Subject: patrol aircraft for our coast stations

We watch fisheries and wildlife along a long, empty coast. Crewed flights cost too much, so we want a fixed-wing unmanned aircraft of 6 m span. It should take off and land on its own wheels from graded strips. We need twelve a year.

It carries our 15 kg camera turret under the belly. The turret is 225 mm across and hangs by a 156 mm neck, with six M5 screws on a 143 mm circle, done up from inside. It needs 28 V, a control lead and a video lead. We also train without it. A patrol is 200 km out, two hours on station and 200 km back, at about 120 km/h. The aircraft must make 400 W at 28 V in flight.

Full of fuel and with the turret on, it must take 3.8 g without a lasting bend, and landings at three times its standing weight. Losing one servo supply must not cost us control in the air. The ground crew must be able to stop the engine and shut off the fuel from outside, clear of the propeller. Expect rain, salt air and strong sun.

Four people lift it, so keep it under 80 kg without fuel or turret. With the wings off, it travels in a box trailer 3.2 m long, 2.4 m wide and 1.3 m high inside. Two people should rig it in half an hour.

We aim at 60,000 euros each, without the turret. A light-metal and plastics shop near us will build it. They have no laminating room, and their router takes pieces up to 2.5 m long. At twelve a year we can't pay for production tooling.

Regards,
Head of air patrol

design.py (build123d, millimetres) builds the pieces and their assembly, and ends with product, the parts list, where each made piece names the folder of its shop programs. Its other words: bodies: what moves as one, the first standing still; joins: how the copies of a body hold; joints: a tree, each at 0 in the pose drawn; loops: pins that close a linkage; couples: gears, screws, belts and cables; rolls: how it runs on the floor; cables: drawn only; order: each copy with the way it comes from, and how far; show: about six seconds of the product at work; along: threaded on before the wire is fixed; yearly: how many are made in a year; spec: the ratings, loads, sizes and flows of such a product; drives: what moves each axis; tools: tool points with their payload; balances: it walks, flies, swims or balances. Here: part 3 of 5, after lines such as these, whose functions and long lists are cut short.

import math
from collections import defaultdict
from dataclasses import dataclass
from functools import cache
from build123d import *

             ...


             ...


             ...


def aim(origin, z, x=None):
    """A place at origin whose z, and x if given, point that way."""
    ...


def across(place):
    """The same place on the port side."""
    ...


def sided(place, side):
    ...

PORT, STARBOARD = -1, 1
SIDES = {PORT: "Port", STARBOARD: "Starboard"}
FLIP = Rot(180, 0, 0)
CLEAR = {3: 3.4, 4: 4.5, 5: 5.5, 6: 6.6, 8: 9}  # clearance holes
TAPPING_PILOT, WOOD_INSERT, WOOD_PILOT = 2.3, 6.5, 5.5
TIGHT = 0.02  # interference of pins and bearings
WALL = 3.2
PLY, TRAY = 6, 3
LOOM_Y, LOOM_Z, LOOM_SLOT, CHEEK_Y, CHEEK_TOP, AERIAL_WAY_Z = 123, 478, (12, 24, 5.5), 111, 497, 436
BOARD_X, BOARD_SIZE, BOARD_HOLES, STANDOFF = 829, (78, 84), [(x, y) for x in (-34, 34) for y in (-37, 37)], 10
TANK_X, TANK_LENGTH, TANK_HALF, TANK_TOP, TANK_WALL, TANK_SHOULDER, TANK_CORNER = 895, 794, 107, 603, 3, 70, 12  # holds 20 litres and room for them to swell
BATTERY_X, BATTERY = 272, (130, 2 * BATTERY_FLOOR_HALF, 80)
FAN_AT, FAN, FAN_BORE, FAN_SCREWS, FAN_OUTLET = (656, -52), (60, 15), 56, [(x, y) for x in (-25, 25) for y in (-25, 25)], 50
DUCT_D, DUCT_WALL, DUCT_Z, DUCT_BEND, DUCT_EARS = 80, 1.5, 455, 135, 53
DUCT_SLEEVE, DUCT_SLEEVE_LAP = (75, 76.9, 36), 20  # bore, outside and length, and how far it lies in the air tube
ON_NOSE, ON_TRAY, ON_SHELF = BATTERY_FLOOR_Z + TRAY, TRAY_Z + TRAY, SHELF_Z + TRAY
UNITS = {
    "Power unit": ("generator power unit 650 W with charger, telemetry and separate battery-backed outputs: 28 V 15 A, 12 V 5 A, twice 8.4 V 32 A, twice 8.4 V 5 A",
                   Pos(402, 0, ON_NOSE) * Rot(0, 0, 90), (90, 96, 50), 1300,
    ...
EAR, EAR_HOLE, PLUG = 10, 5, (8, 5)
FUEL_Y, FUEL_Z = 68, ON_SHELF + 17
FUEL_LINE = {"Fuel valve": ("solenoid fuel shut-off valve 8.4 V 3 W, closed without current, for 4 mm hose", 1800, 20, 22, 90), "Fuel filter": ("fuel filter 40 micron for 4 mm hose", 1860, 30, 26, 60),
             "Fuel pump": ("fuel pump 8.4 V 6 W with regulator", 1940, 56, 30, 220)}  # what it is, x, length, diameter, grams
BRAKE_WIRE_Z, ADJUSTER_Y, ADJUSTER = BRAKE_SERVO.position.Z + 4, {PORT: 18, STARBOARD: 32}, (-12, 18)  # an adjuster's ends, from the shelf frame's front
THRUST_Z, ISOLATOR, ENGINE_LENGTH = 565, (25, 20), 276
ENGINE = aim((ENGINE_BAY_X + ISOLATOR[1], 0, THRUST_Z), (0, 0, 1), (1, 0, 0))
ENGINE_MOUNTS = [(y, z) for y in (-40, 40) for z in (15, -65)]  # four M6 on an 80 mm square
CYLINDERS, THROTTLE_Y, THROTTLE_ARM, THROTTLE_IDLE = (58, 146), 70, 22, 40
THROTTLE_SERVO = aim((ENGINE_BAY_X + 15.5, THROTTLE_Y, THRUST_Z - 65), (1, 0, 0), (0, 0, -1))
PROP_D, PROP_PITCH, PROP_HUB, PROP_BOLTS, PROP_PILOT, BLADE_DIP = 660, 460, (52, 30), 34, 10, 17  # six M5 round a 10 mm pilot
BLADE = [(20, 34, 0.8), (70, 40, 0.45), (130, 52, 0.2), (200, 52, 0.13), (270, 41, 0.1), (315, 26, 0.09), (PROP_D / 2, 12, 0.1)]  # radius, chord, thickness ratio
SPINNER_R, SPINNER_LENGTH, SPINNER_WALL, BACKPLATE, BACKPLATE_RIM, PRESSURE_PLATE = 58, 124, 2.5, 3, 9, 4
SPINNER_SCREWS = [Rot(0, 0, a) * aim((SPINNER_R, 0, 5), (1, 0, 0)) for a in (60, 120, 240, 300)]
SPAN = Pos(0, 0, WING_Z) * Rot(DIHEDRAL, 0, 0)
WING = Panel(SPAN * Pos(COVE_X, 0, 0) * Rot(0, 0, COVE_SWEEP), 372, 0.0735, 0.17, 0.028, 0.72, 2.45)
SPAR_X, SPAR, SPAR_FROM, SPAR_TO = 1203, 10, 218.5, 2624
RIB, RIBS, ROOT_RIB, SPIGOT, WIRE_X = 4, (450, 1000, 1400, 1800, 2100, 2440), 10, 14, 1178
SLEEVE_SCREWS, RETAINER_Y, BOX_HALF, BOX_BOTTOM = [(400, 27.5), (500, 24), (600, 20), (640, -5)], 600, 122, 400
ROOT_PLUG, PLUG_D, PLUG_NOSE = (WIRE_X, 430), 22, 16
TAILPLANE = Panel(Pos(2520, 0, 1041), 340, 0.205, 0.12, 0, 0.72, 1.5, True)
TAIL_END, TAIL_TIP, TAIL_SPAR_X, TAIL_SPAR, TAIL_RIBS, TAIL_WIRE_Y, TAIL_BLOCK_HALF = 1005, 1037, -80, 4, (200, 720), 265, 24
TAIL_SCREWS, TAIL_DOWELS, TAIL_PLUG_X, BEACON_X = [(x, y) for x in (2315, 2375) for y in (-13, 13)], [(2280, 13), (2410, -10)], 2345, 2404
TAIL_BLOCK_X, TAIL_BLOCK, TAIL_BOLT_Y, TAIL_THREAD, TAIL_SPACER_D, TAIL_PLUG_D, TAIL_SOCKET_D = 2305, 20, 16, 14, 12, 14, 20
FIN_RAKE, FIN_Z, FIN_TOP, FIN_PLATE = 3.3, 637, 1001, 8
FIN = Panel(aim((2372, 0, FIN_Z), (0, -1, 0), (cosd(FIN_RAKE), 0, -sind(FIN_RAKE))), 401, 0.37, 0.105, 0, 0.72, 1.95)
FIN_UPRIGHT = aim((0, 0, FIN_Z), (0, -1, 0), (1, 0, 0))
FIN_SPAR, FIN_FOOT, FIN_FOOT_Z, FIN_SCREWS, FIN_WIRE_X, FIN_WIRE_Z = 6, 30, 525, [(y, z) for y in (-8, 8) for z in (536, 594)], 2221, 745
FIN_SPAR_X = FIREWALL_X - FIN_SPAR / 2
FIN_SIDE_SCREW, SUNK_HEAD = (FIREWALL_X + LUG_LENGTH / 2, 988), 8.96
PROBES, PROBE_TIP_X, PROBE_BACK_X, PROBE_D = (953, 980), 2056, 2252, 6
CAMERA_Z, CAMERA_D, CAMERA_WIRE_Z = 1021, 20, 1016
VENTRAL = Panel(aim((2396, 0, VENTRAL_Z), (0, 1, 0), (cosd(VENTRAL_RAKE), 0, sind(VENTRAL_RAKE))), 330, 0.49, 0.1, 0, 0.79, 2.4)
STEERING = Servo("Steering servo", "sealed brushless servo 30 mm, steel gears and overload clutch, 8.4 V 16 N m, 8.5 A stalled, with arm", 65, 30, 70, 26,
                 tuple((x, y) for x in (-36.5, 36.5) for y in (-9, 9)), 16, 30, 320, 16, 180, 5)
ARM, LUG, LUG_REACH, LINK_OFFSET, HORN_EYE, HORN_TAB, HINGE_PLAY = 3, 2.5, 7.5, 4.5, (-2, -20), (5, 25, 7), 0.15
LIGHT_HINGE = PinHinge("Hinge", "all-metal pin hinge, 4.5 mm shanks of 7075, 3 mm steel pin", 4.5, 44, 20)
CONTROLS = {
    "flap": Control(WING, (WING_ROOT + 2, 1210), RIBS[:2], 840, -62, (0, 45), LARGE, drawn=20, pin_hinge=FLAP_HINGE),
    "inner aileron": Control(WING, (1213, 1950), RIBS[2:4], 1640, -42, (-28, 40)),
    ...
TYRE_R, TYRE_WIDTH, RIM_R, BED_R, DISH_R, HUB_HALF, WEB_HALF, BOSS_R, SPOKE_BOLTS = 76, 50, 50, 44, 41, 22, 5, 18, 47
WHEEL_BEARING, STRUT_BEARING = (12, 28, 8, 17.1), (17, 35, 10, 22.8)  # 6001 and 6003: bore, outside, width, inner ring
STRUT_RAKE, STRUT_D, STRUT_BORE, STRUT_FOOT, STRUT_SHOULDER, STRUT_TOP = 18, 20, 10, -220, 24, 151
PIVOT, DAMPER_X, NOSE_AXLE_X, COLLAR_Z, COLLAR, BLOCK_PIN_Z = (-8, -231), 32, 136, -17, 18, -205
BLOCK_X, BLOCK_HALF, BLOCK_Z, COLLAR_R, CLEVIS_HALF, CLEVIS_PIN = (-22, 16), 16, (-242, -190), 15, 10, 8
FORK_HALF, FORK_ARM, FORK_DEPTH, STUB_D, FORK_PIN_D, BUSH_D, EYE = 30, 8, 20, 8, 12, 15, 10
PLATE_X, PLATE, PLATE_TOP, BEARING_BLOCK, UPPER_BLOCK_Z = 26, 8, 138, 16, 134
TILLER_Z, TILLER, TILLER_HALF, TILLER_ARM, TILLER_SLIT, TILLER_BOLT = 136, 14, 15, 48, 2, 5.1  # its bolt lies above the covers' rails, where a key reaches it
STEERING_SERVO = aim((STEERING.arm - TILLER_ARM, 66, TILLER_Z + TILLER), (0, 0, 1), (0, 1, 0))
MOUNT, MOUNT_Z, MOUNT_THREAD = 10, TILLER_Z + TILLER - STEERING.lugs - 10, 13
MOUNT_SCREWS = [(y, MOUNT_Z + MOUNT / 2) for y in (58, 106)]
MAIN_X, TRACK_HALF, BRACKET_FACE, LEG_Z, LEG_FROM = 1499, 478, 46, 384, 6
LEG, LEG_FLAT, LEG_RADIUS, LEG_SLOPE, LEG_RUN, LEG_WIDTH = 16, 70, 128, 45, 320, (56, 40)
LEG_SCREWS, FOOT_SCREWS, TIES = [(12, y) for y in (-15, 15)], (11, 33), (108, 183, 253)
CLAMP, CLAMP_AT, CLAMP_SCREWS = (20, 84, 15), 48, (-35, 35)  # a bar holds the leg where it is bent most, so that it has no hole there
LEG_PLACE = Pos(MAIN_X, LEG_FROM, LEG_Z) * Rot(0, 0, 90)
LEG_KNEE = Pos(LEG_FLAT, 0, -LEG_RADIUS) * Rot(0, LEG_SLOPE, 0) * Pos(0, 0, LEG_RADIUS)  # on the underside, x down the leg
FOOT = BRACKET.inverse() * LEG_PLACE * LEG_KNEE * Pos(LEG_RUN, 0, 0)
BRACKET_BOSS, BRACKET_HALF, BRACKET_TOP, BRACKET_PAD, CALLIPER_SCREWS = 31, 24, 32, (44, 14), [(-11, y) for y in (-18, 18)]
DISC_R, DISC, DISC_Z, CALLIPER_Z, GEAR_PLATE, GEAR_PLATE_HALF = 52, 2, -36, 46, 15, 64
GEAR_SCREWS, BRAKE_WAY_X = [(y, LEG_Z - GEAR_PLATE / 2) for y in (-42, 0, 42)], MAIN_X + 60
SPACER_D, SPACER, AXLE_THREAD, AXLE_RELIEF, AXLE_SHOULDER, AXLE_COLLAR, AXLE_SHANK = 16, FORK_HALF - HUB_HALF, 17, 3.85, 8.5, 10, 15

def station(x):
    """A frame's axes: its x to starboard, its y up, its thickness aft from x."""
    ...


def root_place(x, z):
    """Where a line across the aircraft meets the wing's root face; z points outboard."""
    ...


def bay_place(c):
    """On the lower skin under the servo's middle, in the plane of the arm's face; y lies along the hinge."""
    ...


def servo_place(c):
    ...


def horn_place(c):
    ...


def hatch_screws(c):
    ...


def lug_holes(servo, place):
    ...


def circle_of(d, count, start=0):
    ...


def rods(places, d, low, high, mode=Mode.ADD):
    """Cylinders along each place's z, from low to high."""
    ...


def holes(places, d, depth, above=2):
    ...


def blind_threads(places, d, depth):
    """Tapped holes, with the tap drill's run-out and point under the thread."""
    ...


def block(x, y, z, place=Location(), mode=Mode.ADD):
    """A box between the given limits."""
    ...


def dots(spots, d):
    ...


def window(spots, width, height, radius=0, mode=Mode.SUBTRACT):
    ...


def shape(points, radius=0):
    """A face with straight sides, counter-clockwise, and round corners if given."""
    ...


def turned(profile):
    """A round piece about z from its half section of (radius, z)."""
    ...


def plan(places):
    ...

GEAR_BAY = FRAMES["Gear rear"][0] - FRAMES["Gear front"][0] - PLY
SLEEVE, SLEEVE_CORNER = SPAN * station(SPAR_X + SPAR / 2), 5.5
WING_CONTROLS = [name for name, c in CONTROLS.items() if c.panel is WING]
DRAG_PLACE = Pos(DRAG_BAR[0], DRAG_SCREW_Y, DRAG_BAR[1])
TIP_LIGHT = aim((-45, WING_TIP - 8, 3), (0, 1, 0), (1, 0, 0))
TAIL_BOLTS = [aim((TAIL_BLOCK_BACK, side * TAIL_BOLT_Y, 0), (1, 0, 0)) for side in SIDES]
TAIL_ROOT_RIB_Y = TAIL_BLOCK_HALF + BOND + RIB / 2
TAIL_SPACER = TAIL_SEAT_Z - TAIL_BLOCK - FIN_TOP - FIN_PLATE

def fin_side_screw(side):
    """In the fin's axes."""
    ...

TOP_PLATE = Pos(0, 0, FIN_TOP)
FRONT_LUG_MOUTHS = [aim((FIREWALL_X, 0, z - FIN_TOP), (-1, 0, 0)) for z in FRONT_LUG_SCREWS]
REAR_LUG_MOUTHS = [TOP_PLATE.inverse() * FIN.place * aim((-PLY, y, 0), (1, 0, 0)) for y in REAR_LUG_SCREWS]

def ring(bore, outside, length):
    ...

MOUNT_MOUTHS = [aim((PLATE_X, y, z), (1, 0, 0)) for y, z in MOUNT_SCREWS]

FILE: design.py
def make_steering_servo_mount():
    """A shelf, screwed by its edge to the steering plate.."""
    x, y, _ = (STEERING_SERVO * Pos(STEERING.offset, 0, 0)).position
    near, far, front = y - STEERING.length / 2 - 10, y + STEERING.length / 2 + 10, x - STEERING.width / 2 - 10
    with BuildPart() as part:
        with BuildSketch(Plane.XY.offset(MOUNT_Z)):
            add(shape([(front, near), (PLATE_X, near), (PLATE_X, MOUNT_SCREWS[1][0] + 9), (2 * x - front, far), (front, far)], 2))
            window([(x, y)], STEERING.width + 0.6, STEERING.length + 0.6)
            dots(plan(lug_holes(STEERING, STEERING_SERVO)), 3)
        extrude(amount=MOUNT)
        blind_threads(MOUNT_MOUTHS, 5, MOUNT_THREAD)
    return part.part


FORK_HOLES = (PIVOT[0], DAMPER_X, NOSE_AXLE_X)


def make_fork_arm():
    with BuildPart() as part:
        with BuildSketch(Plane.XZ):
            with Locations(((PIVOT[0] + NOSE_AXLE_X) / 2, 0)):
                SlotCenterToCenter(NOSE_AXLE_X - PIVOT[0], FORK_DEPTH)
            dots([(x, 0) for x in FORK_HOLES], STUB_D)
        extrude(amount=FORK_ARM / 2, both=True)
    return part.part


def cross_pin(d):
    """A pin between the fork's arms, with a stub seated in each."""
    end, stub = FORK_HALF + FORK_ARM - 0.5, (STUB_D - 0.02) / 2
    half = [(d / 2, FORK_HALF - 0.3), (d / 2 - 0.3, FORK_HALF), (stub, FORK_HALF), (stub, end - 0.3), (stub - 0.3, end), (0, end)]
    return [(r, -z) for r, z in reversed(half)] + half


FORK_PIN, NOSE_AXLE = cross_pin(FORK_PIN_D - 0.02), cross_pin(WHEEL_BEARING[0] - 0.01)
PIN_THREAD = 13


def tapped_pin(profile):
    with BuildPart() as part:
        add(turned(profile))
        blind_threads([turn * Pos(0, 0, profile[-1][1]) for turn in (Location(), FLIP)], 5, PIN_THREAD)
    return part.part


def make_fork_pin():
    return tapped_pin(FORK_PIN)


def make_nose_axle():
    return tapped_pin(NOSE_AXLE)


BUSH_FLANGE = FORK_HALF - BLOCK_HALF - 0.1
PIVOT_BUSH = [(FORK_PIN_D / 2 + 0.02, -14), (BUSH_D / 2 - 0.4, -14), (BUSH_D / 2 + 0.015, -13), (BUSH_D / 2 + 0.015, 0), (9.5, 0), (9.5, BUSH_FLANGE), (FORK_PIN_D / 2 + 0.02, BUSH_FLANGE)]
SPACERS = {"Damper spacer": ring(FORK_PIN_D + 0.1, SPACER_D, FORK_HALF - EYE / 2 - 0.15), "Wheel spacer": ring(WHEEL_BEARING[0] + 0.1, SPACER_D, SPACER),
           "Bearing spacer": ring(WHEEL_BEARING[0] + 0.1, SPACER_D, 2 * (HUB_HALF - WHEEL_BEARING[2])), "Tiller spacer": ring(STRUT_BEARING[0] + 0.1, 22, TILLER_Z - UPPER_BLOCK_Z),
           "Strut spacer": ring(STRUT_BEARING[0] + 0.1, 22, UPPER_BLOCK_Z - STRUT_SHOULDER - 2 * STRUT_BEARING[2]), "Tail spacer": ring(CLEAR[5], TAIL_SPACER_D, TAIL_SPACER)}


def make_pivot_bush():
    return turned(PIVOT_BUSH)


def make_spacer(name):
    return turned(SPACERS[name])


# ---- Wheels and main gear
SEAT_R = (WHEEL_BEARING[1] - TIGHT) / 2
# Each wheel is split, so that the foam-filled tyre slides on: the rim sits on the hub's spigot and is screwed to its spokes
SPLIT_Z, HUB_BORE, HUB_SPIGOT = -2, 24, (30, 4)
WHEEL_SIDE = [(BED_R, HUB_HALF - 3), (RIM_R, HUB_HALF - 3), (RIM_R, HUB_HALF - 0.5), (RIM_R - 0.5, HUB_HALF), (SEAT_R + 0.4, HUB_HALF),
              (SEAT_R, HUB_HALF - 0.4), (SEAT_R, HUB_HALF - WHEEL_BEARING[2]), (HUB_BORE / 2, HUB_HALF - WHEEL_BEARING[2])]
SPIGOT_R, SPIGOT_Z = (HUB_SPIGOT[0] - 0.04) / 2, SPLIT_Z - HUB_SPIGOT[1]
HUB_JOINT = [(HUB_BORE / 2, SPIGOT_Z), (SPIGOT_R - 0.5, SPIGOT_Z), (SPIGOT_R, SPIGOT_Z + 0.5), (SPIGOT_R, SPLIT_Z), (BED_R - 1, SPLIT_Z), (BED_R, SPLIT_Z + 2)]
RIM_JOINT = [(HUB_BORE / 2, SPIGOT_Z - 0.5), (HUB_SPIGOT[0] / 2, SPIGOT_Z - 0.5), (HUB_SPIGOT[0] / 2, SPLIT_Z - 0.5), (HUB_SPIGOT[0] / 2 + 0.5, SPLIT_Z), (BED_R - 1, SPLIT_Z), (BED_R, SPLIT_Z - 2)]


def wheel_half(joint, way, bolt_holes):
    """Dished from its side, with three spokes."""
    with BuildSketch() as gap:
        Circle(DISH_R - 2)
        Circle(BOSS_R + 3, mode=Mode.SUBTRACT)
        add(shape([(-17, 0), (-17 - 60 * cosd(60), 60 * sind(60)), (-80, 0), (-17 - 60 * cosd(60), -60 * sind(60))]).moved(Pos(6, 0)), mode=Mode.INTERSECT)
        fillet(gap.vertices().filter_by(lambda v: abs(v.Y) > 1), 5.5)
    with BuildPart() as part:
        add(turned(joint + [(r, way * z) for r, z in WHEEL_SIDE]))
        with BuildSketch(Plane.XY.offset(way * WEB_HALF)):
            Circle(DISH_R)
            Circle(BOSS_R, mode=Mode.SUBTRACT)
        extrude(amount=way * HUB_HALF, mode=Mode.SUBTRACT)
        with BuildSketch():
            with PolarLocations(0, 3):
                add(gap.sketch)
            with Locations(*circle_of(SPOKE_BOLTS, 3)):
                Circle(bolt_holes / 2)
        extrude(amount=HUB_HALF, both=True, mode=Mode.SUBTRACT)
    return part.part


def make_wheel_hub():
    return wheel_half(HUB_JOINT, 1, 4)


def make_wheel_rim():
    return wheel_half(RIM_JOINT, -1, CLEAR[4])


DISC_CARRIER = ring(2 * BOSS_R + 0.1, 58, -WEB_HALF - DISC_Z - DISC)


def make_disc_carrier():
    with BuildPart() as part:
        add(turned(DISC_CARRIER))
        holes([Pos(x, y, 0) * FLIP for x, y in circle_of(SPOKE_BOLTS, 3)], CLEAR[4], 40)
    return part.part


def make_brake_disc():
    with BuildPart() as part:
        with BuildSketch():
            Circle(DISC_R)
            dots([(0, 0)], 2 * BOSS_R - 4)
            dots(circle_of(SPOKE_BOLTS, 3), CLEAR[4])
            dots(circle_of(70, 9, 20), 9)
            dots(circle_of(92, 18), 4)
        extrude(amount=DISC)
    return part.part


def axle_end(shoulder, way):
    """An M10 end with its relief, from the shoulder outward."""
    return [(AXLE_RELIEF, shoulder), (AXLE_RELIEF, shoulder + way * 3), (5, shoulder + way * 3), (5, shoulder + way * (AXLE_THREAD - 1)), (4, shoulder + way * AXLE_THREAD), (0, shoulder + way * AXLE_THREAD)]


AXLE_R, AXLE_INNER, AXLE_OUTER = (WHEEL_BEARING[0] - 0.01) / 2, -BRACKET_FACE - BRACKET_BOSS, HUB_HALF + SPACER
SHANK_R = (AXLE_SHANK - 0.02) / 2
AXLE_INBOARD = [(SHANK_R - 0.4, AXLE_INNER + 1), (SHANK_R, AXLE_INNER + 1.4), (SHANK_R, -BRACKET_FACE), (AXLE_COLLAR, -BRACKET_FACE)]
AXLE_OUTBOARD = [(AXLE_COLLAR, -HUB_HALF - 8), (AXLE_SHOULDER, -HUB_HALF - 2), (AXLE_SHOULDER, -HUB_HALF), (AXLE_R, -HUB_HALF), (AXLE_R, AXLE_OUTER - 3.4), (AXLE_R - 0.4, AXLE_OUTER - 3)]
MAIN_AXLE = [*axle_end(AXLE_INNER + 1, -1)[::-1], *AXLE_INBOARD, *AXLE_OUTBOARD, *axle_end(AXLE_OUTER - 3, 1)]


def make_main_axle():
    return turned(MAIN_AXLE)


def leg_width(run):
    return LEG_WIDTH[0] + (LEG_WIDTH[1] - LEG_WIDTH[0]) * run / LEG_RUN


def make_main_leg():
    """A flat leaf spring; x runs outboard from its inner end."""
    # it is rolled annealed, then solution treated and aged to T6
    with BuildPart() as part:
        with BuildSketch():
            window([(LEG_FLAT / 2, 0)], LEG_FLAT, LEG_WIDTH[0], mode=Mode.ADD)
            dots(LEG_SCREWS, CLEAR[6])
        extrude(amount=LEG)
        revolve(part.faces().sort_by(Axis.X)[-1], Axis((LEG_FLAT, 0, -LEG_RADIUS), (0, 1, 0)), LEG_SLOPE)
        with BuildSketch(Plane(LEG_KNEE)):
            add(shape([(run, k * leg_width(run) / 2) for run, k in ((0, -1), (LEG_RUN, -1), (LEG_RUN, 1), (0, 1))]))
            dots([(LEG_RUN - s, 0) for s in FOOT_SCREWS], CLEAR[6])
        extrude(amount=LEG)
    return part.part


def leg_screws(side):
    return [sided(LEG_PLACE, side) * Pos(x, y, LEG) for x, y in LEG_SCREWS]


def clamp_screws(side):
    return [sided(LEG_PLACE, side) * Pos(CLAMP_AT, y, LEG + CLAMP[2]) for y in CLAMP_SCREWS]


def make_leg_clamp():
    with BuildPart() as part:
        with BuildSketch():
            RectangleRounded(*CLAMP[:2], 4)
            dots([(0, y) for y in CLAMP_SCREWS], CLEAR[6])
        extrude(amount=CLAMP[2])
    return part.part


def gear_plate_edges():
    """The mouths of the tapped holes that its two frames are screwed to."""
    return [aim((MAIN_X + way * GEAR_BAY / 2, y, z), (way, 0, 0)) for way in (-1, 1) for y, z in GEAR_SCREWS]


GEAR_PLATE_PLACE, GEAR_THREAD = Pos(0, 0, LEG_Z - GEAR_PLATE), 11


def make_gear_plate():
    with BuildPart() as part:
        with BuildSketch():
            window([(MAIN_X, 0)], GEAR_BAY, 2 * GEAR_PLATE_HALF, 4, Mode.ADD)
            dots(plan(screw for side in SIDES for screw in leg_screws(side) + clamp_screws(side)), 6)
        extrude(amount=GEAR_PLATE)
        blind_threads([GEAR_PLATE_PLACE.inverse() * mouth for mouth in gear_plate_edges()], 5, GEAR_THREAD)
    return part.part


def make_axle_bracket():
    """x runs outboard along the axle from the bracket's outer face; the leg's foot lies on the sloping pad."""
    length, thickness = BRACKET_PAD
    heel, toe = ((FOOT * Pos(-length, 0, z)).position for z in (0, -thickness))
    crotch, armpit = (heel.X + (heel.Z - BRACKET_TOP) / tand(LEG_SLOPE), BRACKET_TOP), (-BRACKET_BOSS, toe.Z + (toe.X + BRACKET_BOSS) * tand(LEG_SLOPE))
    with BuildPart() as part:
        with BuildSketch(Plane.XZ) as sketch:
            add(shape([(0, -14), (0, BRACKET_TOP), crotch, (heel.X, heel.Z), (toe.X, toe.Z), armpit, (-BRACKET_BOSS, -14)]))
            fillet(sketch.vertices().filter_by(lambda v: min(math.dist((v.X, v.Y), p) for p in (crotch, armpit)) < 0.01), 6.5)
        extrude(amount=BRACKET_HALF, both=True)
        holes([aim((0, 0, 0), (1, 0, 0))], AXLE_SHANK, BRACKET_BOSS + 1)
        holes([FOOT * Pos(-s, 0, 0) for s in FOOT_SCREWS], 6, thickness)
        blind_threads([Pos(x, y, BRACKET_TOP) for x, y in CALLIPER_SCREWS], 5, 12)
    return part.part


# ---- Spinner, about the crankshaft from the drive flange's face
BACKPLATE_SECTION = [(PROP_PILOT / 2 + 0.02, 0), (SPINNER_R - SPINNER_WALL - 0.1, 0), (SPINNER_R - SPINNER_WALL - 0.1, BACKPLATE_RIM - 0.5), (SPINNER_R - SPINNER_WALL - 0.6, BACKPLATE_RIM),
                     (SPINNER_R - SPINNER_WALL - 6, BACKPLATE_RIM), (SPINNER_R - SPINNER_WALL - 6, BACKPLATE), (PROP_PILOT / 2 + 0.02, BACKPLATE)]


def make_backplate():
    with BuildPart() as part:
        add(turned(BACKPLATE_SECTION))
        holes([Pos(x, y, BACKPLATE) for x, y in circle_of(PROP_BOLTS, 6)], CLEAR[5], BACKPLATE)
        holes(SPINNER_SCREWS, 3, SPINNER_WALL + 7)
    return part.part


def make_pressure_plate():
    with BuildPart() as part:
        with BuildSketch():
            Circle(PROP_HUB[0] / 2)
            dots([(0, 0)], PROP_PILOT + 0.4)
            dots(circle_of(PROP_BOLTS, 6), CLEAR[5])
        extrude(amount=PRESSURE_PLATE)
    return part.part


def make_spinner():
    with BuildPart() as part:
        for inset, mode in ((0, Mode.ADD), (SPINNER_WALL, Mode.SUBTRACT)):
            r, length = SPINNER_R - inset, SPINNER_LENGTH - 1.6 * inset
            with BuildSketch(Plane.XZ):
                with BuildLine():
                    Polyline((0, length), (0, 0), (r, 0), (r, BACKPLATE_RIM))
                    Bezier((r, BACKPLATE_RIM), (r, 0.5 * length), (0.3 * r, 0.97 * length), (0, length))
                make_face()
            revolve(axis=Axis.Z, mode=mode)
        with BuildSketch(Plane.YZ):
            window([(0, 10)], 44, 2 * (BACKPLATE + PROP_HUB[1] - 5), 12, Mode.ADD)  # the blades' ways
        extrude(amount=SPINNER_R + 2, both=True, mode=Mode.SUBTRACT)
        holes(SPINNER_SCREWS, CLEAR[3], SPINNER_WALL + 1)
    return part.part


# ---- Bought parts
def socket_head(d, head, length):
    """A screw from its head's half section; the shank points to -z."""
    lead = min(0.12 * d, 0.6)
    with BuildPart() as part:
        add(turned([(0, -length), (d / 2 - lead, -length), (d / 2, lead - length), (d / 2, 0), *head, (0, head[-1][1])]))
        with BuildSketch(Plane.XY.offset(head[-1][1])):
            RegularPolygon(0.55 * head[-1][0], 6, major_radius=False)
        extrude(amount=-0.55 * head[-1][1], mode=Mode.SUBTRACT)
    return part.part


def make_cap_screw(d, length):
    r = {3: 5.5, 4: 7, 5: 8.5, 6: 10}[d] / 2
    return socket_head(d, [(r, 0), (r, 0.9 * d), (r - 0.09 * d, d)], length)


def make_button_screw(d, length):
    r, h = {3: 5.7, 4: 7.6, 5: 9.5, 6: 10.5}[d] / 2, 0.55 * d
    return socket_head(d, [(r, 0), (r, 0.15 * h), (0.91 * r, 0.4 * h), (0.4 * r, h)], length)

def make_countersunk_screw(d, length):
    with BuildPart() as part:
        add(turned([(0, -length), (d / 2 - 0.4, -length), (d / 2, 0.4 - length), (d / 2, (d - SUNK_HEAD) / 2), (SUNK_HEAD / 2, 0), (0, 0)]))
        with BuildSketch():
            RegularPolygon(1.25, 6, major_radius=False)
        extrude(amount=-1.8, mode=Mode.SUBTRACT)
    return part.part


def make_tapping_screw():
    return turned([(0, -9.5), (0.3, -9.5), (1.45, -7.2), (1.45, 0), (2.75, 0), (2.75, 1.4), (1.8, 2.4), (0, 2.4)])


def make_nut(d, flats, height, collar=0):
    with BuildPart() as part:
        with BuildSketch():
            RegularPolygon(flats / 2, 6, major_radius=False)
        extrude(amount=height)
        if collar:
            add(turned([(0, height), (0.47 * flats, height), (0.4 * flats, height + collar), (0, height + collar)]))
        holes([Location()], d, 1, height + collar + 1)
    return part.part


def make_washer(bore, outside, thickness):
    return turned(ring(bore, outside, thickness))


def make_insert(d, length):
    return turned([(r, z - length) for r, z in ring(d, d + 1, length)])


def make_wood_insert():
    return turned([(r, z - PLY) for r, z in ring(4, WOOD_INSERT, PLY)])


def make_grommet(d, grip):
    r = d / 2
    return turned([(r - 1.5, -1.5), (r + 2, -1.5), (r + 2, 0), (r, 0), (r, grip), (r + 2, grip), (r + 2, grip + 1.5), (r - 1.5, grip + 1.5)])


def make_loom_grommet():
    width, height, corner = LOOM_SLOT
    with BuildPart() as part:
        for grow, low, high, mode in ((0, 0, PLY, Mode.ADD), (2, -1.5, 0, Mode.ADD), (2, PLY, PLY + 1.5, Mode.ADD), (-1.5, -2, PLY + 2, Mode.SUBTRACT)):
            with BuildSketch(Plane.XY.offset(low)):
                RectangleRounded(width + 2 * grow, height + 2 * grow, corner + grow)
            extrude(amount=high - low, mode=mode)
    return part.part


def make_tie_saddle():
    """It stands under z = 0."""
    with BuildPart() as part:
        block((-5, 5), (-5, 5), (-10, 0))
        block((-2.5, 2.5), (-6, 6), (-8.5, -6.5), mode=Mode.SUBTRACT)
        holes([Location()], 3, 7)
    return part.part


def make_standoff():
    return turned(ring(3, 4.2, STANDOFF))


def make_dowel(d, length):
    lead = d / 10
    return turned([(0, 0), (d / 2 - lead, 0), (d / 2, lead), (d / 2, length - lead), (d / 2 - lead, length), (0, length)])


def make_pushrod(d, length):
    return turned([(0, 0), (d / 2, 0), (d / 2, -length), (0, -length)])


def make_inner_ring(bearing):
    return turned(ring(bearing[0], bearing[3], bearing[2]))


def make_outer_ring(bearing):
    return turned(ring(bearing[3] + 0.6, bearing[1], bearing[2]))


def make_ball_stud(d):
    """Screws into an arm's face at z = 0."""
    return turned([(r * d / ARM, z * d / ARM) for r, z in ((0, -ARM), (1.5, -ARM), (1.5, 0), (3, 0), (3, 2.4), (2.5, 2.4), (2.5, 6.6), (3, 6.6), (3, 7.4), (0, 7.4))])


SOCKET_THREAD = {d: (2 * d, 5 * d) for d in (3, 5)}


def make_ball_socket(d):
    shank, k = [aim((0, 0, 0), (1, 0, 0))], d / ARM
    with BuildPart() as part:
        Cylinder(4 * k, 4 * k)
        rods(shank, 4.6 * k, 3.2 * k, SOCKET_THREAD[d][1])
        Cylinder(2.5 * k + 0.05, 6 * k, mode=Mode.SUBTRACT)
        rods(shank, d, *SOCKET_THREAD[d], Mode.SUBTRACT)
    return part.part


def make_hinge_eye(hinge):
    """The fixed half of a pin hinge; the pin lies along y, the shank along -x."""
    pin, k = [aim((0, 0, 0), (0, 1, 0))], hinge.d / LIGHT_HINGE.d
    with BuildPart() as part:
        rods(pin, 6 * k, -1.2 * k, 1.2 * k)
        block((-6 * k, -2 * k), (-1.2 * k, 1.2 * k), (-1.6 * k, 1.6 * k))
        rods([aim((0, 0, 0), (-1, 0, 0))], hinge.d, 4.6 * k, hinge.fixed)
        rods(pin, 3 * k + 0.06, -2 * k, 2 * k, Mode.SUBTRACT)
    return part.part


def make_hinge_fork(hinge):
    """The moving half with its pin; the shank lies along +x."""
    pin, k = [aim((0, 0, 0), (0, 1, 0))], hinge.d / LIGHT_HINGE.d
    with BuildPart() as part:
        rods(pin, 6 * k, -2.8 * k, 2.8 * k)
        block((2 * k, 4.2 * k), (-2.2 * k, 2.2 * k), (-1.6 * k, 1.6 * k))
        rods(pin, 6.4 * k, -1.3 * k, 1.3 * k, Mode.SUBTRACT)
        rods(pin, 3 * k, -2 * k, 2 * k)
        rods([aim((0, 0, 0), (1, 0, 0))], hinge.d, 3.8 * k, hinge.moving)
    return part.part


def make_servo_case(s):
    """The shaft lies along z, the arm's face at z = 0."""
    k = s.thread / ARM
    with BuildPart() as part:
        with BuildSketch(Plane.XY.offset(-s.depth)):
            window([(s.offset, 0)], s.length, s.width, 1.5, Mode.ADD)
        extrude(amount=s.depth - 8 * k)
        with BuildSketch(Plane.XY.offset(-s.lugs)):
            window([(s.offset, 0)], s.length + 2 * LUG_REACH - 0.6, s.width - 1.2, 1.5, Mode.ADD)
            dots([(s.offset + x, y) for x, y in s.holes], 3.3)
        extrude(amount=LUG)
        rods([Location()], 12 * k, -8 * k, -5.4 * k - 0.1)
        holes([Location()], 6 * k + 0.06, 12 * k)
    return part.part


def make_servo_output(s):
    k = s.thread / ARM
    with BuildPart() as part:
        with BuildSketch():
            Circle(5 * k)
            add(shape([(0, -4 * k), (s.arm, -3 * k), (s.arm, 3 * k), (0, 4 * k)]))
            with Locations((s.arm, 0)):
                Circle(3.4 * k)
            dots([(s.arm, 0)], s.thread)
        extrude(amount=-s.thread)
        rods([Location()], 8 * k, -5.4 * k, -s.thread)
        rods([Location()], 6 * k, 0.1 - 12 * k, -5.4 * k)
    return part.part


def make_root_socket():
    bore = PLUG_NOSE / 2 + 0.1
    return turned([(0, -24), (PLUG_D / 2, -24), (PLUG_D / 2, -1.5), (bore + 1, -1.5), (bore, -2.5), (bore, -10), (0, -10)])


def make_root_plug():
    r = PLUG_NOSE / 2
    return turned([(0, -9), (r - 1, -9), (r, -8), (r, 1.5), (PLUG_D / 2, 1.5), (PLUG_D / 2, 24), (0, 24)])


def make_tail_plug():
    r, top = TAIL_PLUG_D / 2, FIN_PLATE + 7
    return turned([(0, -16), (r + 1.5, -16), (r + 1.5, 0), (r, 0), (r, top - 1), (r - 1, top), (0, top)])


TAIL_SOCKET = 12


def make_tail_socket():
    """It meets the plug after the dowels have entered the cap."""
    r = TAIL_PLUG_D / 2 + 0.1
    return turned([(r + 1, 0.3), (TAIL_SOCKET_D / 2, 0.3), (TAIL_SOCKET_D / 2, TAIL_SOCKET), (0, TAIL_SOCKET), (0, 7.5), (r, 7.5), (r, 1.3)])


def make_tip_light():
    with BuildPart() as part:
        rods([Location()], 8, -14, 0)
        with BuildSketch():
            Ellipse(22, 6)
        with BuildSketch(Plane.XY.offset(5)):
            Ellipse(17, 4.8)
        with BuildSketch(Plane.XY.offset(8)):
            Ellipse(7, 2)
        loft()
    return part.part


def make_beacon():
    return turned([(0, -6), (4, -6), (4, 0), (13, 0), (13, 4), (10, 5), (9, 10), (5, 13), (0, 14)])


def make_camera():
    r = CAMERA_D / 2
    return turned([(0, -22), (r, -22), (r, 2), (r - 2, 2), (r - 3, 3.5), (0, 5)])


def make_probe():
    """z runs forward from its hose's end."""
    length, r = PROBE_BACK_X - PROBE_TIP_X, PROBE_D / 2
    return turned([(0, 0), (r, 0), (r, 99), (r - 0.8, 104), (r - 0.8, length - 6), (1, length), (0, length)])


def make_belly_fitting(name):
    """Its M6 stud passes the skin at z = 0; z points down."""
    outside = {"Crank aerial": [(4.5, 14), (3, 14), (3, 27)], "Whip aerial": [(4.5, 14), (2.2, 18), (2.2, 100), (3, 102), (3, 108)], "Blade aerial": [(4.5, 6), (3.5, 8), (3, 48)],
               "Video aerial": [(4.5, 10), (3.5, 12), (3.5, 42), (17, 44), (17, 54), (11, 62)], "Height sensor": [(9, 0), (9, 2.5)], "Vent nipple": [(4.5, 2.5)]}[name]
    with BuildPart() as part:
        add(turned([(0, -12), (3, -12), (3, 0), (4.5, 0), *outside, (0, outside[-1][1])]))
        if name == "Crank aerial":
            rods([aim((0, 0, 26), (1, 0, 0))], 8, -5, 62)
        if name == "Vent nipple":
            rods([Location()], 3, -12, 3, Mode.SUBTRACT)
    return part.part


def make_switch():
    with BuildPart() as part:
        add(turned([(0, -4), (4, -4), (4, -WALL - 0.05), (3, -WALL - 0.05), (3, 5), (1.4, 5), (1.6, 13.5), (0, 14.8)]))
        block((-6.5, 6.5), (-4, 4), (-13, -3.6))
        block((-5, 5), (-0.4, 0.4), (-18, -13))
    return part.part


def make_fuel_coupling():
    """Its flange lies on the outside at z = 0; the hose's barb points to -z."""
    return turned([(0, -24), (2.5, -24), (2.5, -14), (4, -14), (4, 0), (7, 0), (7, 2), (6, 3), (3, 3), (3, -6), (0, -6)])


def make_cable_adjuster():
    """The sheath sits in its head; the wire runs on along z."""
    head, end = ADJUSTER
    return turned([(2.05, head), (4.5, head), (4.5, head + 6), (3, head + 6), (3, end), (1, end), (1, head + 5), (2.05, head + 5)])


def make_wire_clamp():
    return turned([(0, -ARM), (1.5, -ARM), (1.5, 0), (4, 0), (4, 8), (2.5, 8), (2.5, 10), (0, 10)])


def make_unit(name):
    _, _, (length, width, height), _, plugs = UNITS[name]
    with BuildPart() as part:
        with BuildSketch():
            RectangleRounded(length, width, 3)
        extrude(amount=height)
        with BuildSketch():
            RectangleRounded(length + 2 * EAR, min(width, 30) - 2, 3)
            dots([(k * (length / 2 + EAR_HOLE), 0) for k in (-1, 1)], CLEAR[3])
        extrude(amount=TRAY)
        rods([Pos(x, y, height) for x, y in plugs.values()], PLUG[0], 0, PLUG[1])
    return part.part


BARB = 10


def make_fuel_unit(name):
    _, _, length, d, _ = FUEL_LINE[name]
    axis = [aim((0, 0, FUEL_Z - ON_SHELF), (1, 0, 0))]
    with BuildPart() as part:
        rods(axis, d, -length / 2, length / 2)
        rods(axis, 5, -length / 2 - BARB, length / 2 + BARB)
        block((-7, 7), (-6, 6), (0, 9))
        with BuildSketch():
            RectangleRounded(14, d + 2 * EAR, 3)
            dots([(0, k * (d / 2 + EAR_HOLE)) for k in (-1, 1)], CLEAR[3])
        extrude(amount=TRAY)
        rods([Location()], 8, 20, FUEL_Z - ON_SHELF + d / 2 + 5)
    return part.part


def make_filler_cap():
    """Its rubber ring is squeezed 12 per cent in the tank's wall, and swells behind it."""
    return turned([(0, 0), (12.7, 0), (12.7, -8), (19, -8), (22, -5), (22, -4.5), (21, -TANK_WALL - 0.2), (21, 0), (26, 0), (26, 8), (24, 10), (0, 10)])


TANK_GROMMET = [(2, -7), (5.5, -7), (7.3, -5), (7.3, -4.4), (6.6, -TANK_WALL - 0.2), (6.6, 0), (9, 0), (9, 3)]  # squeezed 13 per cent, with a bead behind the wall


def make_tank_fitting():
    return turned([*TANK_GROMMET, (2.5, 3), (2.5, 12), (2, 12)])


LEVEL_PROBE = 200


def make_level_probe():
    """It reaches down into the sump."""
    return turned([(0, -LEVEL_PROBE), (2, -LEVEL_PROBE), *TANK_GROMMET, (7, 3), (7, 9), (0, 9)])


def make_breather():
    """Its barb points along x."""
    barb = [aim((0, 0, 7), (1, 0, 0))]
    with BuildPart() as part:
        add(turned([*TANK_GROMMET, (4.5, 3), (4.5, 11), (0, 11), (0, 9), (2, 9)]))
        rods(barb, 4, 3, 13)
        rods(barb, 2.5, 0, 13, Mode.SUBTRACT)
    return part.part


def make_fan():
    size, height = FAN
    with BuildPart() as part:
        with BuildSketch():
            RectangleRounded(size, size, 4)
            dots([(0, 0)], FAN_BORE)
            dots(FAN_SCREWS, CLEAR[4])
        extrude(amount=height)
        with BuildSketch():
            Circle(21)
            Circle(19.5, mode=Mode.SUBTRACT)
            with PolarLocations(0, 2, angular_range=180):
                Rectangle(size - 2, 2)
        extrude(amount=2)
        rods([Location()], 24, 0, height - 1)
    return part.part


def make_battery():
    with BuildPart() as part:
        with BuildSketch():
            RectangleRounded(*BATTERY[:2], 5)
        extrude(amount=BATTERY[2])
        rods([Pos(50, 0, BATTERY[2])], PLUG[0] + 4, 0, PLUG[1])
    return part.part


def make_bobbin(d, height, thread, stud, depth):
    """A rubber mount with a stud below and a tapped end above."""
    return turned([(0, -stud), (thread / 2, -stud), (thread / 2, 0), (d / 2, 0), (d / 2, 2), (0.42 * d, height / 2), (d / 2, height - 2), (d / 2, height),
                   (thread / 2, height), (thread / 2, height - depth), (0, height - depth)])


def make_tyre():
    half = [(BED_R - 0.4, HUB_HALF - 3), (RIM_R + 0.2, HUB_HALF - 3)]
    with BuildPart() as part:
        with BuildSketch(Plane.XZ):
            with BuildLine():
                Polyline(*half[::-1], *((r, -z) for r, z in half))
                side = [(RIM_R + 3, HUB_HALF + 1), (60, TYRE_WIDTH / 2), (70, 21), (TYRE_R - 1.5, 11)]
                Spline(half[1], *side, (TYRE_R, 0), *((r, -z) for r, z in reversed([half[1], *side])))
            make_face()
        revolve(axis=Axis.Z)
        for z in (-6, 6):  # tread grooves and shoulder blocks
            add(turned([(TYRE_R - 3, z - 1), (TYRE_R + 1, z - 1), (TYRE_R + 1, z + 1), (TYRE_R - 3, z + 1)]), mode=Mode.SUBTRACT)
        with Locations(*(Rot(0, 0, 12 * k + 3 * way) * Pos(TYRE_R - 1, 0, way * 18) * Rot(0, -way * 33, 0) for k in range(30) for way in (-1, 1))):
            Box(9, 3.5, 17, mode=Mode.SUBTRACT)
    return part.part


# The wheel lifts at 290 N, against 210 N standing with turret and fuel, and meets the bump stop at 820 N
DAMPER_LENGTH, DAMPER_BODY, DAMPER_STROKE, ROD_INSIDE, DAMPER_D, DAMPER_ROD = COLLAR_Z - PIVOT[1], 178, 15, 44, 20, 10


def make_damper_body():
    """z runs up from its lower eye."""
    eye, r, bore = [aim((0, 0, 0), (0, 1, 0))], DAMPER_D / 2, DAMPER_ROD / 2 + 0.03
    ribs = [point for z in range(22, 62, 10) for point in ((r - 2.5, z), (r, z + 3), (r, z + 5), (r - 2.5, z + 8))]
    bottom = DAMPER_BODY - ROD_INSIDE - DAMPER_STROKE
    with BuildPart() as part:
        add(turned([(0, 7), (4.8, 7), (4.8, 20), *ribs, (r, 64), (r, DAMPER_BODY - 1), (r - 1, DAMPER_BODY), (bore, DAMPER_BODY), (bore, bottom), (0, bottom)]))
        rods(eye, 19, -EYE / 2, EYE / 2)
        rods(eye, FORK_PIN_D + 0.04, -EYE, EYE, Mode.SUBTRACT)
    return part.part


def make_damper_rod():
    eye = [aim((0, 0, DAMPER_LENGTH), (0, 1, 0))]
    with BuildPart() as part:
        rods([Location()], DAMPER_ROD, DAMPER_BODY - ROD_INSIDE, DAMPER_LENGTH - 12)
        rods([Location()], 7.8, DAMPER_LENGTH - 12, DAMPER_LENGTH - 5)
        rods(eye, 16, -4, 4)
        rods(eye, CLEVIS_PIN + 0.05, -5, 5, Mode.SUBTRACT)
    return part.part


LEVER = aim((-20.2, 0, CALLIPER_Z), (-1, 0, 0), (0, -1, 0))
LEVER_ARM, CABLE_STOP = 20, (-22, 92)


def make_calliper():
    """In the bracket's axes: it stands on the bracket and straddles the disc."""
    axis, disc = [aim((0, 0, CALLIPER_Z), (1, 0, 0))], BRACKET_FACE + DISC_Z
    with BuildPart() as part:
        block((-20, 0), (-BRACKET_HALF, BRACKET_HALF), (BRACKET_TOP, BRACKET_TOP + 6))
        rods(axis, 25, -20, disc + DISC + 7)
        block((0, disc + DISC + 7), (-12, 12), (CALLIPER_Z, CALLIPER_Z + 17))
        block((disc - 0.4, disc + DISC + 0.4), (-20, 20), (0, DISC_R + 2), mode=Mode.SUBTRACT)
        block((-19, -12), (-5, 5), (CALLIPER_Z, CABLE_STOP[1]))
        block((-27, -15), (-25, 25), (CABLE_STOP[1] - 5, CABLE_STOP[1]))
        holes([Pos(CABLE_STOP[0], k * LEVER_ARM, CABLE_STOP[1]) for k in (-1, 1)], 2.5, 6)
        holes([Pos(x, y, BRACKET_TOP + 6) for x, y in CALLIPER_SCREWS], CLEAR[5], 6)
        holes([LEVER], 8.06, 10)
    return part.part


def make_calliper_lever():
    with BuildPart() as part:
        with BuildSketch():
            Circle(7)
            with Locations((LEVER_ARM / 2, 0)):
                SlotCenterToCenter(LEVER_ARM, 8)
        extrude(amount=3.5)
        rods([Location()], 8, -9.8, 0)
    return part.part


def make_cable_tie(run):
    """Round the leg and the brake cable at its rear edge."""
    with BuildPart() as part:
        with BuildSketch():
            RectangleRounded(leg_width(run - 2) + 6.6, LEG + 2, 1)
            Rectangle(leg_width(run - 2) + 4.6, LEG, mode=Mode.SUBTRACT)
        extrude(amount=2, both=True)
    return part.part


THROTTLE = aim((THROTTLE_SERVO.position.X - ENGINE.position.X, THROTTLE_Y, 0), (1, 0, 0), (0, cosd(THROTTLE_IDLE), -sind(THROTTLE_IDLE)))
PLUG_CAP_Z, FLANGE, SILENCER, SILENCER_D, SILENCER_ENDS = -150, 16, aim((0, -66, -82), (1, 0, 0), (0, 1, 0)), 52, (24, 190)
TAILPIPE, TAILPIPE_D, TAILPIPE_LENGTH, LAGGING = aim((186, -62, -82), (76, 32, -4)), 20, 94, 3


def make_engine():
    """Crankcase, two finned cylinders, generator, carburettor and silencer; x runs aft from the mount."""
    shaft = [aim((0, 0, 0), (1, 0, 0))]
    fins = [point for z in range(-122, -48, 8) for point in ((26, z), (39, z), (39, z + 3), (26, z + 3))]
    cylinder = turned([(0, PLUG_CAP_Z - 8), (9, PLUG_CAP_Z - 8), (9, -128), (26, -128), *fins, (26, -20), (0, -20)])
    with BuildPart() as part:
        with BuildSketch(Plane.YZ):
            window([(0, -25)], 100, 100, 10, Mode.ADD)
            window([(0, -75)], 52, 70, 12)
        extrude(amount=8)
        for d, x0, x1 in ((68, 4, 190), (44, 190, ENGINE_LENGTH - FLANGE - 0.5), (80, 204, 232)):
            rods(shaft, d, x0, x1)
        with Locations(*((x, 0, 0) for x in CYLINDERS)):
            add(cylinder)
        rods([SILENCER], SILENCER_D, *SILENCER_ENDS)
        rods([aim((x, 0, -82), (0, -1, 0)) for x in CYLINDERS], 22, 20, 60)
        rods([TAILPIPE], TAILPIPE_D, 0, TAILPIPE_LENGTH)
        block((14, 46), (20, 82), (-15, 15))
        rods([THROTTLE], 12, 10, 30)
        rods([THROTTLE], 5.06, 0, 30, Mode.SUBTRACT)
        rods(shaft, 20.06, 150, ENGINE_LENGTH, Mode.SUBTRACT)
        holes([aim((0, y, z), (-1, 0, 0)) for y, z in ENGINE_MOUNTS], 6, 8)
    return part.part


SHROUD_FRONT, SHROUD_R, SHROUD_Z, SHROUD_WALL, PLENUM_Y, RISER = -11, 42, (-131, -44), 1, (18, 60), Pos(30, 46, 0)


def shroud_body(inset):
    """A snout over the duct sleeve, a plenum to starboard, a jacket round each cylinder and a riser to the carburettor."""
    low, high = SHROUD_Z[0] + inset, SHROUD_Z[1] - inset
    with BuildPart() as part:
        rods([aim((0, 0, DUCT_Z - THRUST_Z), (1, 0, 0))], DUCT_D - 2 * inset, SHROUD_FRONT - inset, 15 - inset)
        block((SHROUD_FRONT + inset, 34 - inset), (inset, PLENUM_Y[1] - inset), (low, -80 - inset))
        block((9 + inset, CYLINDERS[1] + 30 - inset), (PLENUM_Y[0] + inset, PLENUM_Y[1] - inset), (low, high))
        rods([Pos(x, 0, 0) for x in CYLINDERS], 2 * (SHROUD_R - inset), low, high)
        rods([RISER], 24 - 2 * inset, high - 2, -15 + inset)
    return part.part


def make_engine_shroud():
    """Each cylinder gets cold air from the plenum, across its fins; it leaves to port, over the silencer, and the propeller draws it out of the cone."""
    with BuildPart() as part:
        add(shroud_body(0))
        add(shroud_body(SHROUD_WALL), mode=Mode.SUBTRACT)
        for x in CYLINDERS:
            block((x - 24, x + 24), (-60, -20), (SHROUD_Z[0] + SHROUD_WALL, SHROUD_Z[1] - SHROUD_WALL), mode=Mode.SUBTRACT)
            holes([Pos(x, 0, SHROUD_Z[1])], 52.1, 2)
            holes([Pos(x, 0, SHROUD_Z[0]) * FLIP], 24, 2)
    return part.part


def make_duct_sleeve():
    """Bonded into the air tube with contact cement."""
    return turned(ring(*DUCT_SLEEVE))


def make_lagging():
    """Laced round the silencer, open toward the cylinders."""
    with BuildPart() as part:
        with BuildSketch(Plane.XY.offset(SILENCER_ENDS[0])):
            Circle(SILENCER_D / 2 + LAGGING)
            Circle(SILENCER_D / 2, mode=Mode.SUBTRACT)
            window([(SILENCER_D / 2 + 6, 0)], 22, SILENCER_D)
        extrude(amount=SILENCER_ENDS[1] - SILENCER_ENDS[0])
    return part.part


def make_pipe_sleeve():
    return turned([(r, z + 12) for r, z in ring(TAILPIPE_D, TAILPIPE_D + 2 * LAGGING, TAILPIPE_LENGTH - 14)])


def make_crankshaft():
    """Its drive flange's face lies at z = 0."""
    back = 150.2 - ENGINE_LENGTH
    with BuildPart() as part:
        add(turned([(0, back), (10, back), (10, -FLANGE), (PROP_HUB[0] / 2, -FLANGE), (PROP_HUB[0] / 2, 0), (PROP_PILOT / 2, 0), (PROP_PILOT / 2, 39), (4, 40), (0, 40)]))
        holes([Pos(x, y, 0) for x, y in circle_of(PROP_BOLTS, 6)], 5, FLANGE, 0)
    return part.part


def make_throttle_lever():
    with BuildPart() as part:
        with BuildSketch():
            with Locations((THROTTLE_ARM / 2, 0)):
                SlotCenterToCenter(THROTTLE_ARM, 8)
            dots([(THROTTLE_ARM, 0)], 3)
        extrude(amount=-ARM)
        rods([Location()], 5, 0, 29.8)
    return part.part


def make_propeller():
    """Two blades along x; the hub stands on z = 0."""
    d, height = PROP_HUB
    rings = []
    for r, chord, thick in BLADE:
        angle = min(math.degrees(math.atan(PROP_PITCH / (2 * math.pi * r))), 34)
        axes = Plane((r, 0, height / 2 + 4 * (r > d / 2)), x_dir=(0, cosd(angle), sind(angle)), z_dir=(1, 0, 0))
        rings.append(Wire([Edge.make_ellipse(chord / 2, chord * min(thick, 0.66 if r < d / 2 else 1) / 2, axes)]))
    with BuildPart() as part:
        rods([Location()], d, 0, height)
        with PolarLocations(0, 2):
            add(Solid.make_loft(rings))
        holes([Pos(0, 0, height)], PROP_PILOT + 0.05, height)
        holes([Pos(x, y, height) for x, y in circle_of(PROP_BOLTS, 6)], 5.2, height)
    return part.part


# ---- Putting it together: where each copy stands, what it moves with, what joins it, and the order of the work
# Cap screws are class 12.9. Screws without a lock nut are set in threadlocker and the propeller's are wired; neither is drawn
AIRFRAME = "airframe"
PLACES, BODIES = defaultdict(list), {AIRFRAME: []}
JOINS, JOINTS, LOOPS, COUPLES, DRIVES, CABLES, WHEELS = [], [], [], [], [], [], []
HERE, AFT, FORE, OUT, UP, DOWN = Location(), (1, 0, 0), (-1, 0, 0), (0, 1, 0), (0, 0, 1), (0, 0, -1)


def listed(vector):
    return [round(v, 7) for v in Vector(vector)]


def z_of(place):
    return Plane(place).z_dir


def put(piece, place, body=AIRFRAME):
    PLACES[piece].append(place)
    BODIES.setdefault(body, []).append(f"{piece}-{len(PLACES[piece])}")
    return BODIES[body][-1]


def join(how, copy, *others):
    JOINS.extend([copy, other, how] for other in others)


def hinge(name, on, moves, place, limits=None, **more):
    """A joint about the place's z."""
    JOINTS.append({"name": name, "type": "hinge", "on": on, "moves": moves, "at": listed(place.position), "axis": listed(z_of(place)), **({"range": list(limits)} if limits else {}), **more})


def servo_drive(joint, pair, servo, leverage):
    DRIVES.append({"joint": joint, "by": pair, "rated": round(servo.torque * leverage / 2, 1), "peak": round(servo.torque * leverage, 1), "speed": round(servo.speed / leverage)})


class Job(list):
    """The steps of one sub-assembly."""

    def step(self, copies, way=None, travel=80, **more):
        self.append({"put": copies, **({"from": listed(Vector(way).normalized()), "travel": travel} if way is not None else {}), **more})

    def fit(self, piece, place, way=None, travel=80, body=AIRFRAME, glued=(), pressed=(), **more):
        copy = put(piece, place, body)
        self.step([copy], way, travel, **more)
        join("glue", copy, *glued)
        join("press", copy, *pressed)
        return copy

    def drive(self, piece, places, body=AIRFRAME, washer=None, pressed=(), travel=60):
        """Screws, nuts, pins or inserts, each along its own z."""
        for place in places:
            if washer:
                self.fit(f"Washer M{washer}", place, z_of(place), travel, body)
                place = place * Pos(0, 0, WASHERS[washer][2])
            self.fit(piece, place, z_of(place), travel, body, pressed=pressed)

    def mount(self, name, job, way, travel):
        self.append({"group": name, "steps": job})
        self.step([f"@{name}"], way, travel)


def fit_servo(job, servo, place, turn, body, way, limits=None):
    pair = [put(f"{servo.name} case", place), put(f"{servo.name} arm", place * Rot(0, 0, turn), body)]
    job.step(pair, way, 60)
    hinge(body, AIRFRAME, body, place * FLIP, limits)
    return pair


def lug_seats(servo, place):
    return [hole * Pos(0, 0, LUG) for hole in lug_holes(servo, place)]


def fit_link(job, name, arm, start, lever, end, d=3, kind="Ball"):
    """A threaded rod with a ball joint at each end, from the eye at start on the body arm to that at end on lever."""
    link, body, axis, run = Job(), f"{name} link", z_of(start), end.position - start.position
    length, lift = 5 * int((run.length - 4 * d - 1) / 5), axis * LINK_OFFSET * d / ARM
    link.fit(f"Pushrod {length}" if d == 3 else "Steering rod", aim(start.position + lift + run.normalized() * (run.length + length) / 2, run), body=body)
    for place, owner, toward in ((start, arm, run), (end, lever, -run)):
        link.fit(f"Thin nut M{d}", aim(place.position + lift + toward.normalized() * SOCKET_THREAD[d][1], toward, axis), -toward, 30, body)
        link.step([put(f"{kind} stud", place, owner), put(f"{kind} socket", aim(place.position + lift, axis, toward), body)], -toward, 30)
    job.mount(body, link, axis, 30)
    hinge(body, arm, body, Pos(lift) * start)
    LOOPS.append({"between": [body, lever], "at": listed(end.position + lift), "axis": listed(axis)})


def control_name(name, side):
    return name.capitalize() if name.endswith("rudder") else f"{SIDES[side]} {name}"


def fit_control(job, name, side, spar, ribs=None):
    """The servo on its hatch, the surface on its hinges, and the link between them."""
    c, piece = CONTROLS[name], control_name(name, side)
    body, arm, line = piece.lower(), f"{piece.lower()} servo", c.panel.hinge()
    swung = line * Rot(0, c.drawn, 0) * line.inverse()
    _, _, half, slope, _ = c.panel.wedge()

    def at(place):
        return sided(c.panel.place * place, side)

    bay, turn = Job(), 90 * c.way
    bay.fit(f"{piece} hatch", at(HERE))
    pair = fit_servo(bay, c.servo, at(servo_place(c)), turn * side, arm, z_of(at(bay_place(c))))
    bay.drive("Tapping screw", map(at, lug_seats(c.servo, servo_place(c))), travel=30)
    job.mount(f"{body} bay", bay, -z_of(at(bay_place(c))), 60)
    job.drive("Tapping screw", map(at, hatch_screws(c)), travel=30)

    moving, horn = Job(), swung * horn_place(c)
    surface = moving.fit(piece, at(swung * c.panel.flank()), body=body)
    moving.fit("Horn", at(horn), -z_of(at(horn)), 30, body, glued=[surface])
    for y in c.hinges:
        fork = at(line * Pos(0, y, 0) * Rot(0, c.drawn + half - slope, 0))
        halves = [put(f"{c.pin_hinge.name} eye", at(line * Pos(0, y, 0))), put(f"{c.pin_hinge.name} fork", fork, body)]
        moving.step(halves, -Plane(fork).x_dir, 50)
        join("glue", halves[0], spar, *([ribs[y]] if ribs else []))
        join("glue", halves[1], surface)
    job.mount(body, moving, Plane(at(line)).x_dir, 40)
    hinge(body, AIRFRAME, body, aim(at(line * Pos(0, c.link, 0)).position, Plane(at(line)).y_dir), [a - c.drawn for a in c.travel])

    eye = horn * aim((HORN_EYE[0], c.way * ARM / 2, HORN_EYE[1]), (0, c.way, 0))
    fit_link(job, body, arm, at(servo_place(c) * Rot(0, 0, turn) * Pos(c.servo.arm, 0, 0)), body, at(eye))
    servo_drive(body, pair, c.servo, (c.panel.wedge()[0] * c.panel.chord(c.link) - HORN_EYE[1]) / c.servo.arm)


def build_wing(side):
    job, spar, hand = Job(), Job(), SIDES[side]

    def at(place=HERE):
        return sided(WING.place * place, side)

    up, inboard = z_of(at()), (0, -side, 0)
    lower = job.fit(f"{hand} lower wing skin", at())
    for name in WING_CONTROLS:
        job.fit(f"{hand} {name} hatch frame", at(), up, glued=[lower])
    web = spar.fit("Main spar", sided(SPAN * Pos(SPAR_X, 0, 0) * Rot(0, 0, 90), side))
    spar.fit(f"{hand} joiner sleeve", sided(SLEEVE, side), AFT, 40, glued=[web])
    spar.drive("Screw M4x20", [sided(SPAN * aim((SPAR_X - SPAR / 2, y, z), FORE), side) for y, z in SLEEVE_SCREWS])
    job.mount(f"{hand} spar", spar, up, 100)
    rear = job.fit("Rear spar", at(Pos(-PLY / 2, 0, 0) * Rot(0, 0, 90)), up)
    nose_ribs, ribs = ({y: job.fit(f"{kind} rib {k + 1}", at(Pos(0, y, 0)), up, 100) for k, y in enumerate(RIBS)} for kind in ("Nose", "Rear"))
    job.append({"group": f"{hand} root", "steps": (root := Job())})
    rib = root.fit(f"{hand} root rib", at())
    root.fit("Drag lug", sided(DRAG_PLACE, side), (0, side, 0), 50, glued=[rib])
    root.fit("Wing plug", sided(root_place(*ROOT_PLUG), side), inboard, glued=[rib])
    job.step([f"@{hand} root"], up, 100)
    tip = job.fit(f"{hand} wing tip", at(), up)
    upper = job.fit(f"{hand} upper wing skin", at(), up, 100, glued=[lower])
    for skin in (lower, upper):
        join("glue", skin, web, rear, rib, tip, *nose_ribs.values(), *ribs.values())
    job.fit(f"{hand} tip light", at(TIP_LIGHT), z_of(at(TIP_LIGHT)), 30, glued=[tip])
    for name in WING_CONTROLS:
        fit_control(job, name, side, rear, ribs)
    return job


def build_tailplane():
    job, core, place, ribs = Job(), Job(), TAILPLANE.place, {side: {} for side in SIDES}
    middle, floor = Pos(0, 0, place.position.Z), FIN_TOP + FIN_PLATE
    lower = job.fit("Lower tailplane skin", place)
    spar = core.fit("Tailplane spar", place * Pos(TAIL_SPAR_X, 0, 0) * Rot(0, 0, 90))
    block = core.fit("Tailplane block", middle, FORE, 40)
    core.drive("Screw M6x16", [middle * mouth * Pos(0, 0, TAIL_SPAR) for mouth in TAIL_BOLTS])
    inside = [core.fit("Tailplane root rib", place * Pos(0, side * TAIL_ROOT_RIB_Y, 0), (0, side, 0), 30, glued=[block]) for side in SIDES]
    job.mount("tailplane core", core, UP, 80)
    rear = job.fit("Tailplane rear spar", place * Pos(-PLY / 2, 0, 0) * Rot(0, 0, 90), UP)
    for side, hand in SIDES.items():
        job.fit(f"{hand} elevator hatch frame", place, UP, glued=[lower])
        for k, y in enumerate(TAIL_RIBS):
            nose, ribs[side][y] = (job.fit(f"Tailplane {kind} rib {k + 1}", place * Pos(0, side * y, 0), UP) for kind in ("nose", "rear"))
            inside += [nose, ribs[side][y]]
        inside.append(job.fit(f"{hand} tailplane tip", place, UP))
    upper = job.fit("Upper tailplane skin", place, UP, glued=[lower])
    for skin in (lower, upper):
        join("glue", skin, spar, rear, *inside)
    job.fit("Beacon", BEACON, UP, 30, glued=[upper])
    cap = job.fit("Fin cap", HERE, (-1, 0, -0.15), 320, glued=[lower])
    job.fit("Camera", CAMERA, FORE, 40, glued=[cap])
    for x, y in TAIL_SCREWS:
        job.fit("Tail spacer", Pos(x, y, floor), DOWN, 30, glued=[cap])
    job.fit("Tail socket", Pos(TAIL_PLUG_X, 0, floor), DOWN, 30, glued=[cap])
    for side in SIDES:
        fit_control(job, "elevator", side, rear, ribs[side])
    return job


def build_fin():
    job, side_skin, top, place = Job(), Job(), Job(), across(FIN.place)
    root = job.fit("Fin root", HERE)
    spar = job.fit("Fin spar", FIN_UPRIGHT * Pos(FIN_SPAR_X, 0, 0) * Rot(0, 0, 90), UP, 140)
    rear = job.fit("Fin rear spar", FIN.place * Pos(-PLY / 2, 0, 0) * Rot(0, 0, 90), Plane(FIN.place).y_dir, 60)
    job.drive("Plate grommet", [station(FIN_SPAR_X - FIN_SPAR / 2) * Pos(0, FIN_WIRE_Z)], travel=30)
    plate = top.fit("Fin top plate", TOP_PLATE)
    top.fit("Tail plug", TOP_PLATE * Pos(TAIL_PLUG_X, 0, 0), DOWN, 30, glued=[plate])
    top.drive("Pin 4x16", [TOP_PLATE * Pos(x, y, 1) for x, y in TAIL_DOWELS], pressed=[plate], travel=20)
    job.mount("fin top", top, UP, 50)
    job.drive("Screw M5x16", [TOP_PLATE * mouth * Pos(0, 0, FIN_SPAR) for mouth in FRONT_LUG_MOUTHS])
    job.drive("Countersunk screw M4x16", [TOP_PLATE * mouth * Pos(0, 0, PLY) for mouth in REAR_LUG_MOUTHS])
    skins = [job.fit("Starboard fin skin", place, OUT), side_skin.fit("Port fin skin", place)]
    side_skin.fit("Rudder hatch frame", place, OUT, 40, glued=skins[1:])
    job.mount("port fin side", side_skin, (0, -1, 0), 80)
    join("glue", *skins)
    for skin in skins:
        join("glue", skin, root, spar, rear, plate)
    join("glue", spar, root)
    job.drive("Button screw M3x8", [FIN.place * fin_side_screw(side) for side in SIDES], travel=20)
    for z in PROBES:
        job.fit("Air data probe", aim((PROBE_BACK_X, 0, z), FORE), FORE, 200, glued=[spar])
    fit_control(job, "rudder", PORT, rear)
    return job, root


def build_ventral_fin():
    job = Job()
    fit_control(job, "ventral rudder", STARBOARD, job.fit("Ventral fin", VENTRAL.place))
    return job


def fit_bearing(job, name, place, way, inner, outer, seat):
    rings = [put(f"{name} inner ring", place, inner), put(f"{name} outer ring", place, outer)]
    job.step(rings, way, 40)
    join("press", rings[1], seat)


def build_wheel(name, place, on, braked):
    job, inner, out = Job(), Job(), z_of(place)
    hub, rim = job.fit("Wheel hub", place, body=name), inner.fit("Wheel rim", place, body=name)
    fit_bearing(job, "Wheel bearing", place * Pos(0, 0, HUB_HALF - WHEEL_BEARING[2]), out, on, name, hub)
    fit_bearing(inner, "Wheel bearing", place * Pos(0, 0, -HUB_HALF), -out, on, name, rim)
    job.fit("Bearing spacer", place * Pos(0, 0, WHEEL_BEARING[2] - HUB_HALF), -out, 60, on)
    tyre = job.fit("Tyre", place, -out, 80, name, pressed=[hub])
    job.mount(f"{name} rim", inner, -out, 60)
    if braked:
        job.fit("Disc carrier", place * Pos(0, 0, DISC_Z + DISC), -out, 50, name)
        job.fit("Brake disc", place * Pos(0, 0, DISC_Z), -out, 30, name)
    screw, seat = ("Screw M4x40", DISC_Z) if braked else ("Screw M4x10", -WEB_HALF)
    job.drive(screw, [place * Pos(x, y, seat) * FLIP for x, y in circle_of(SPOKE_BOLTS, 3)], name)
    hinge(name, on, name, aim(place.position, (0, -1, 0)))
    WHEELS.append([name, tyre])
    return job
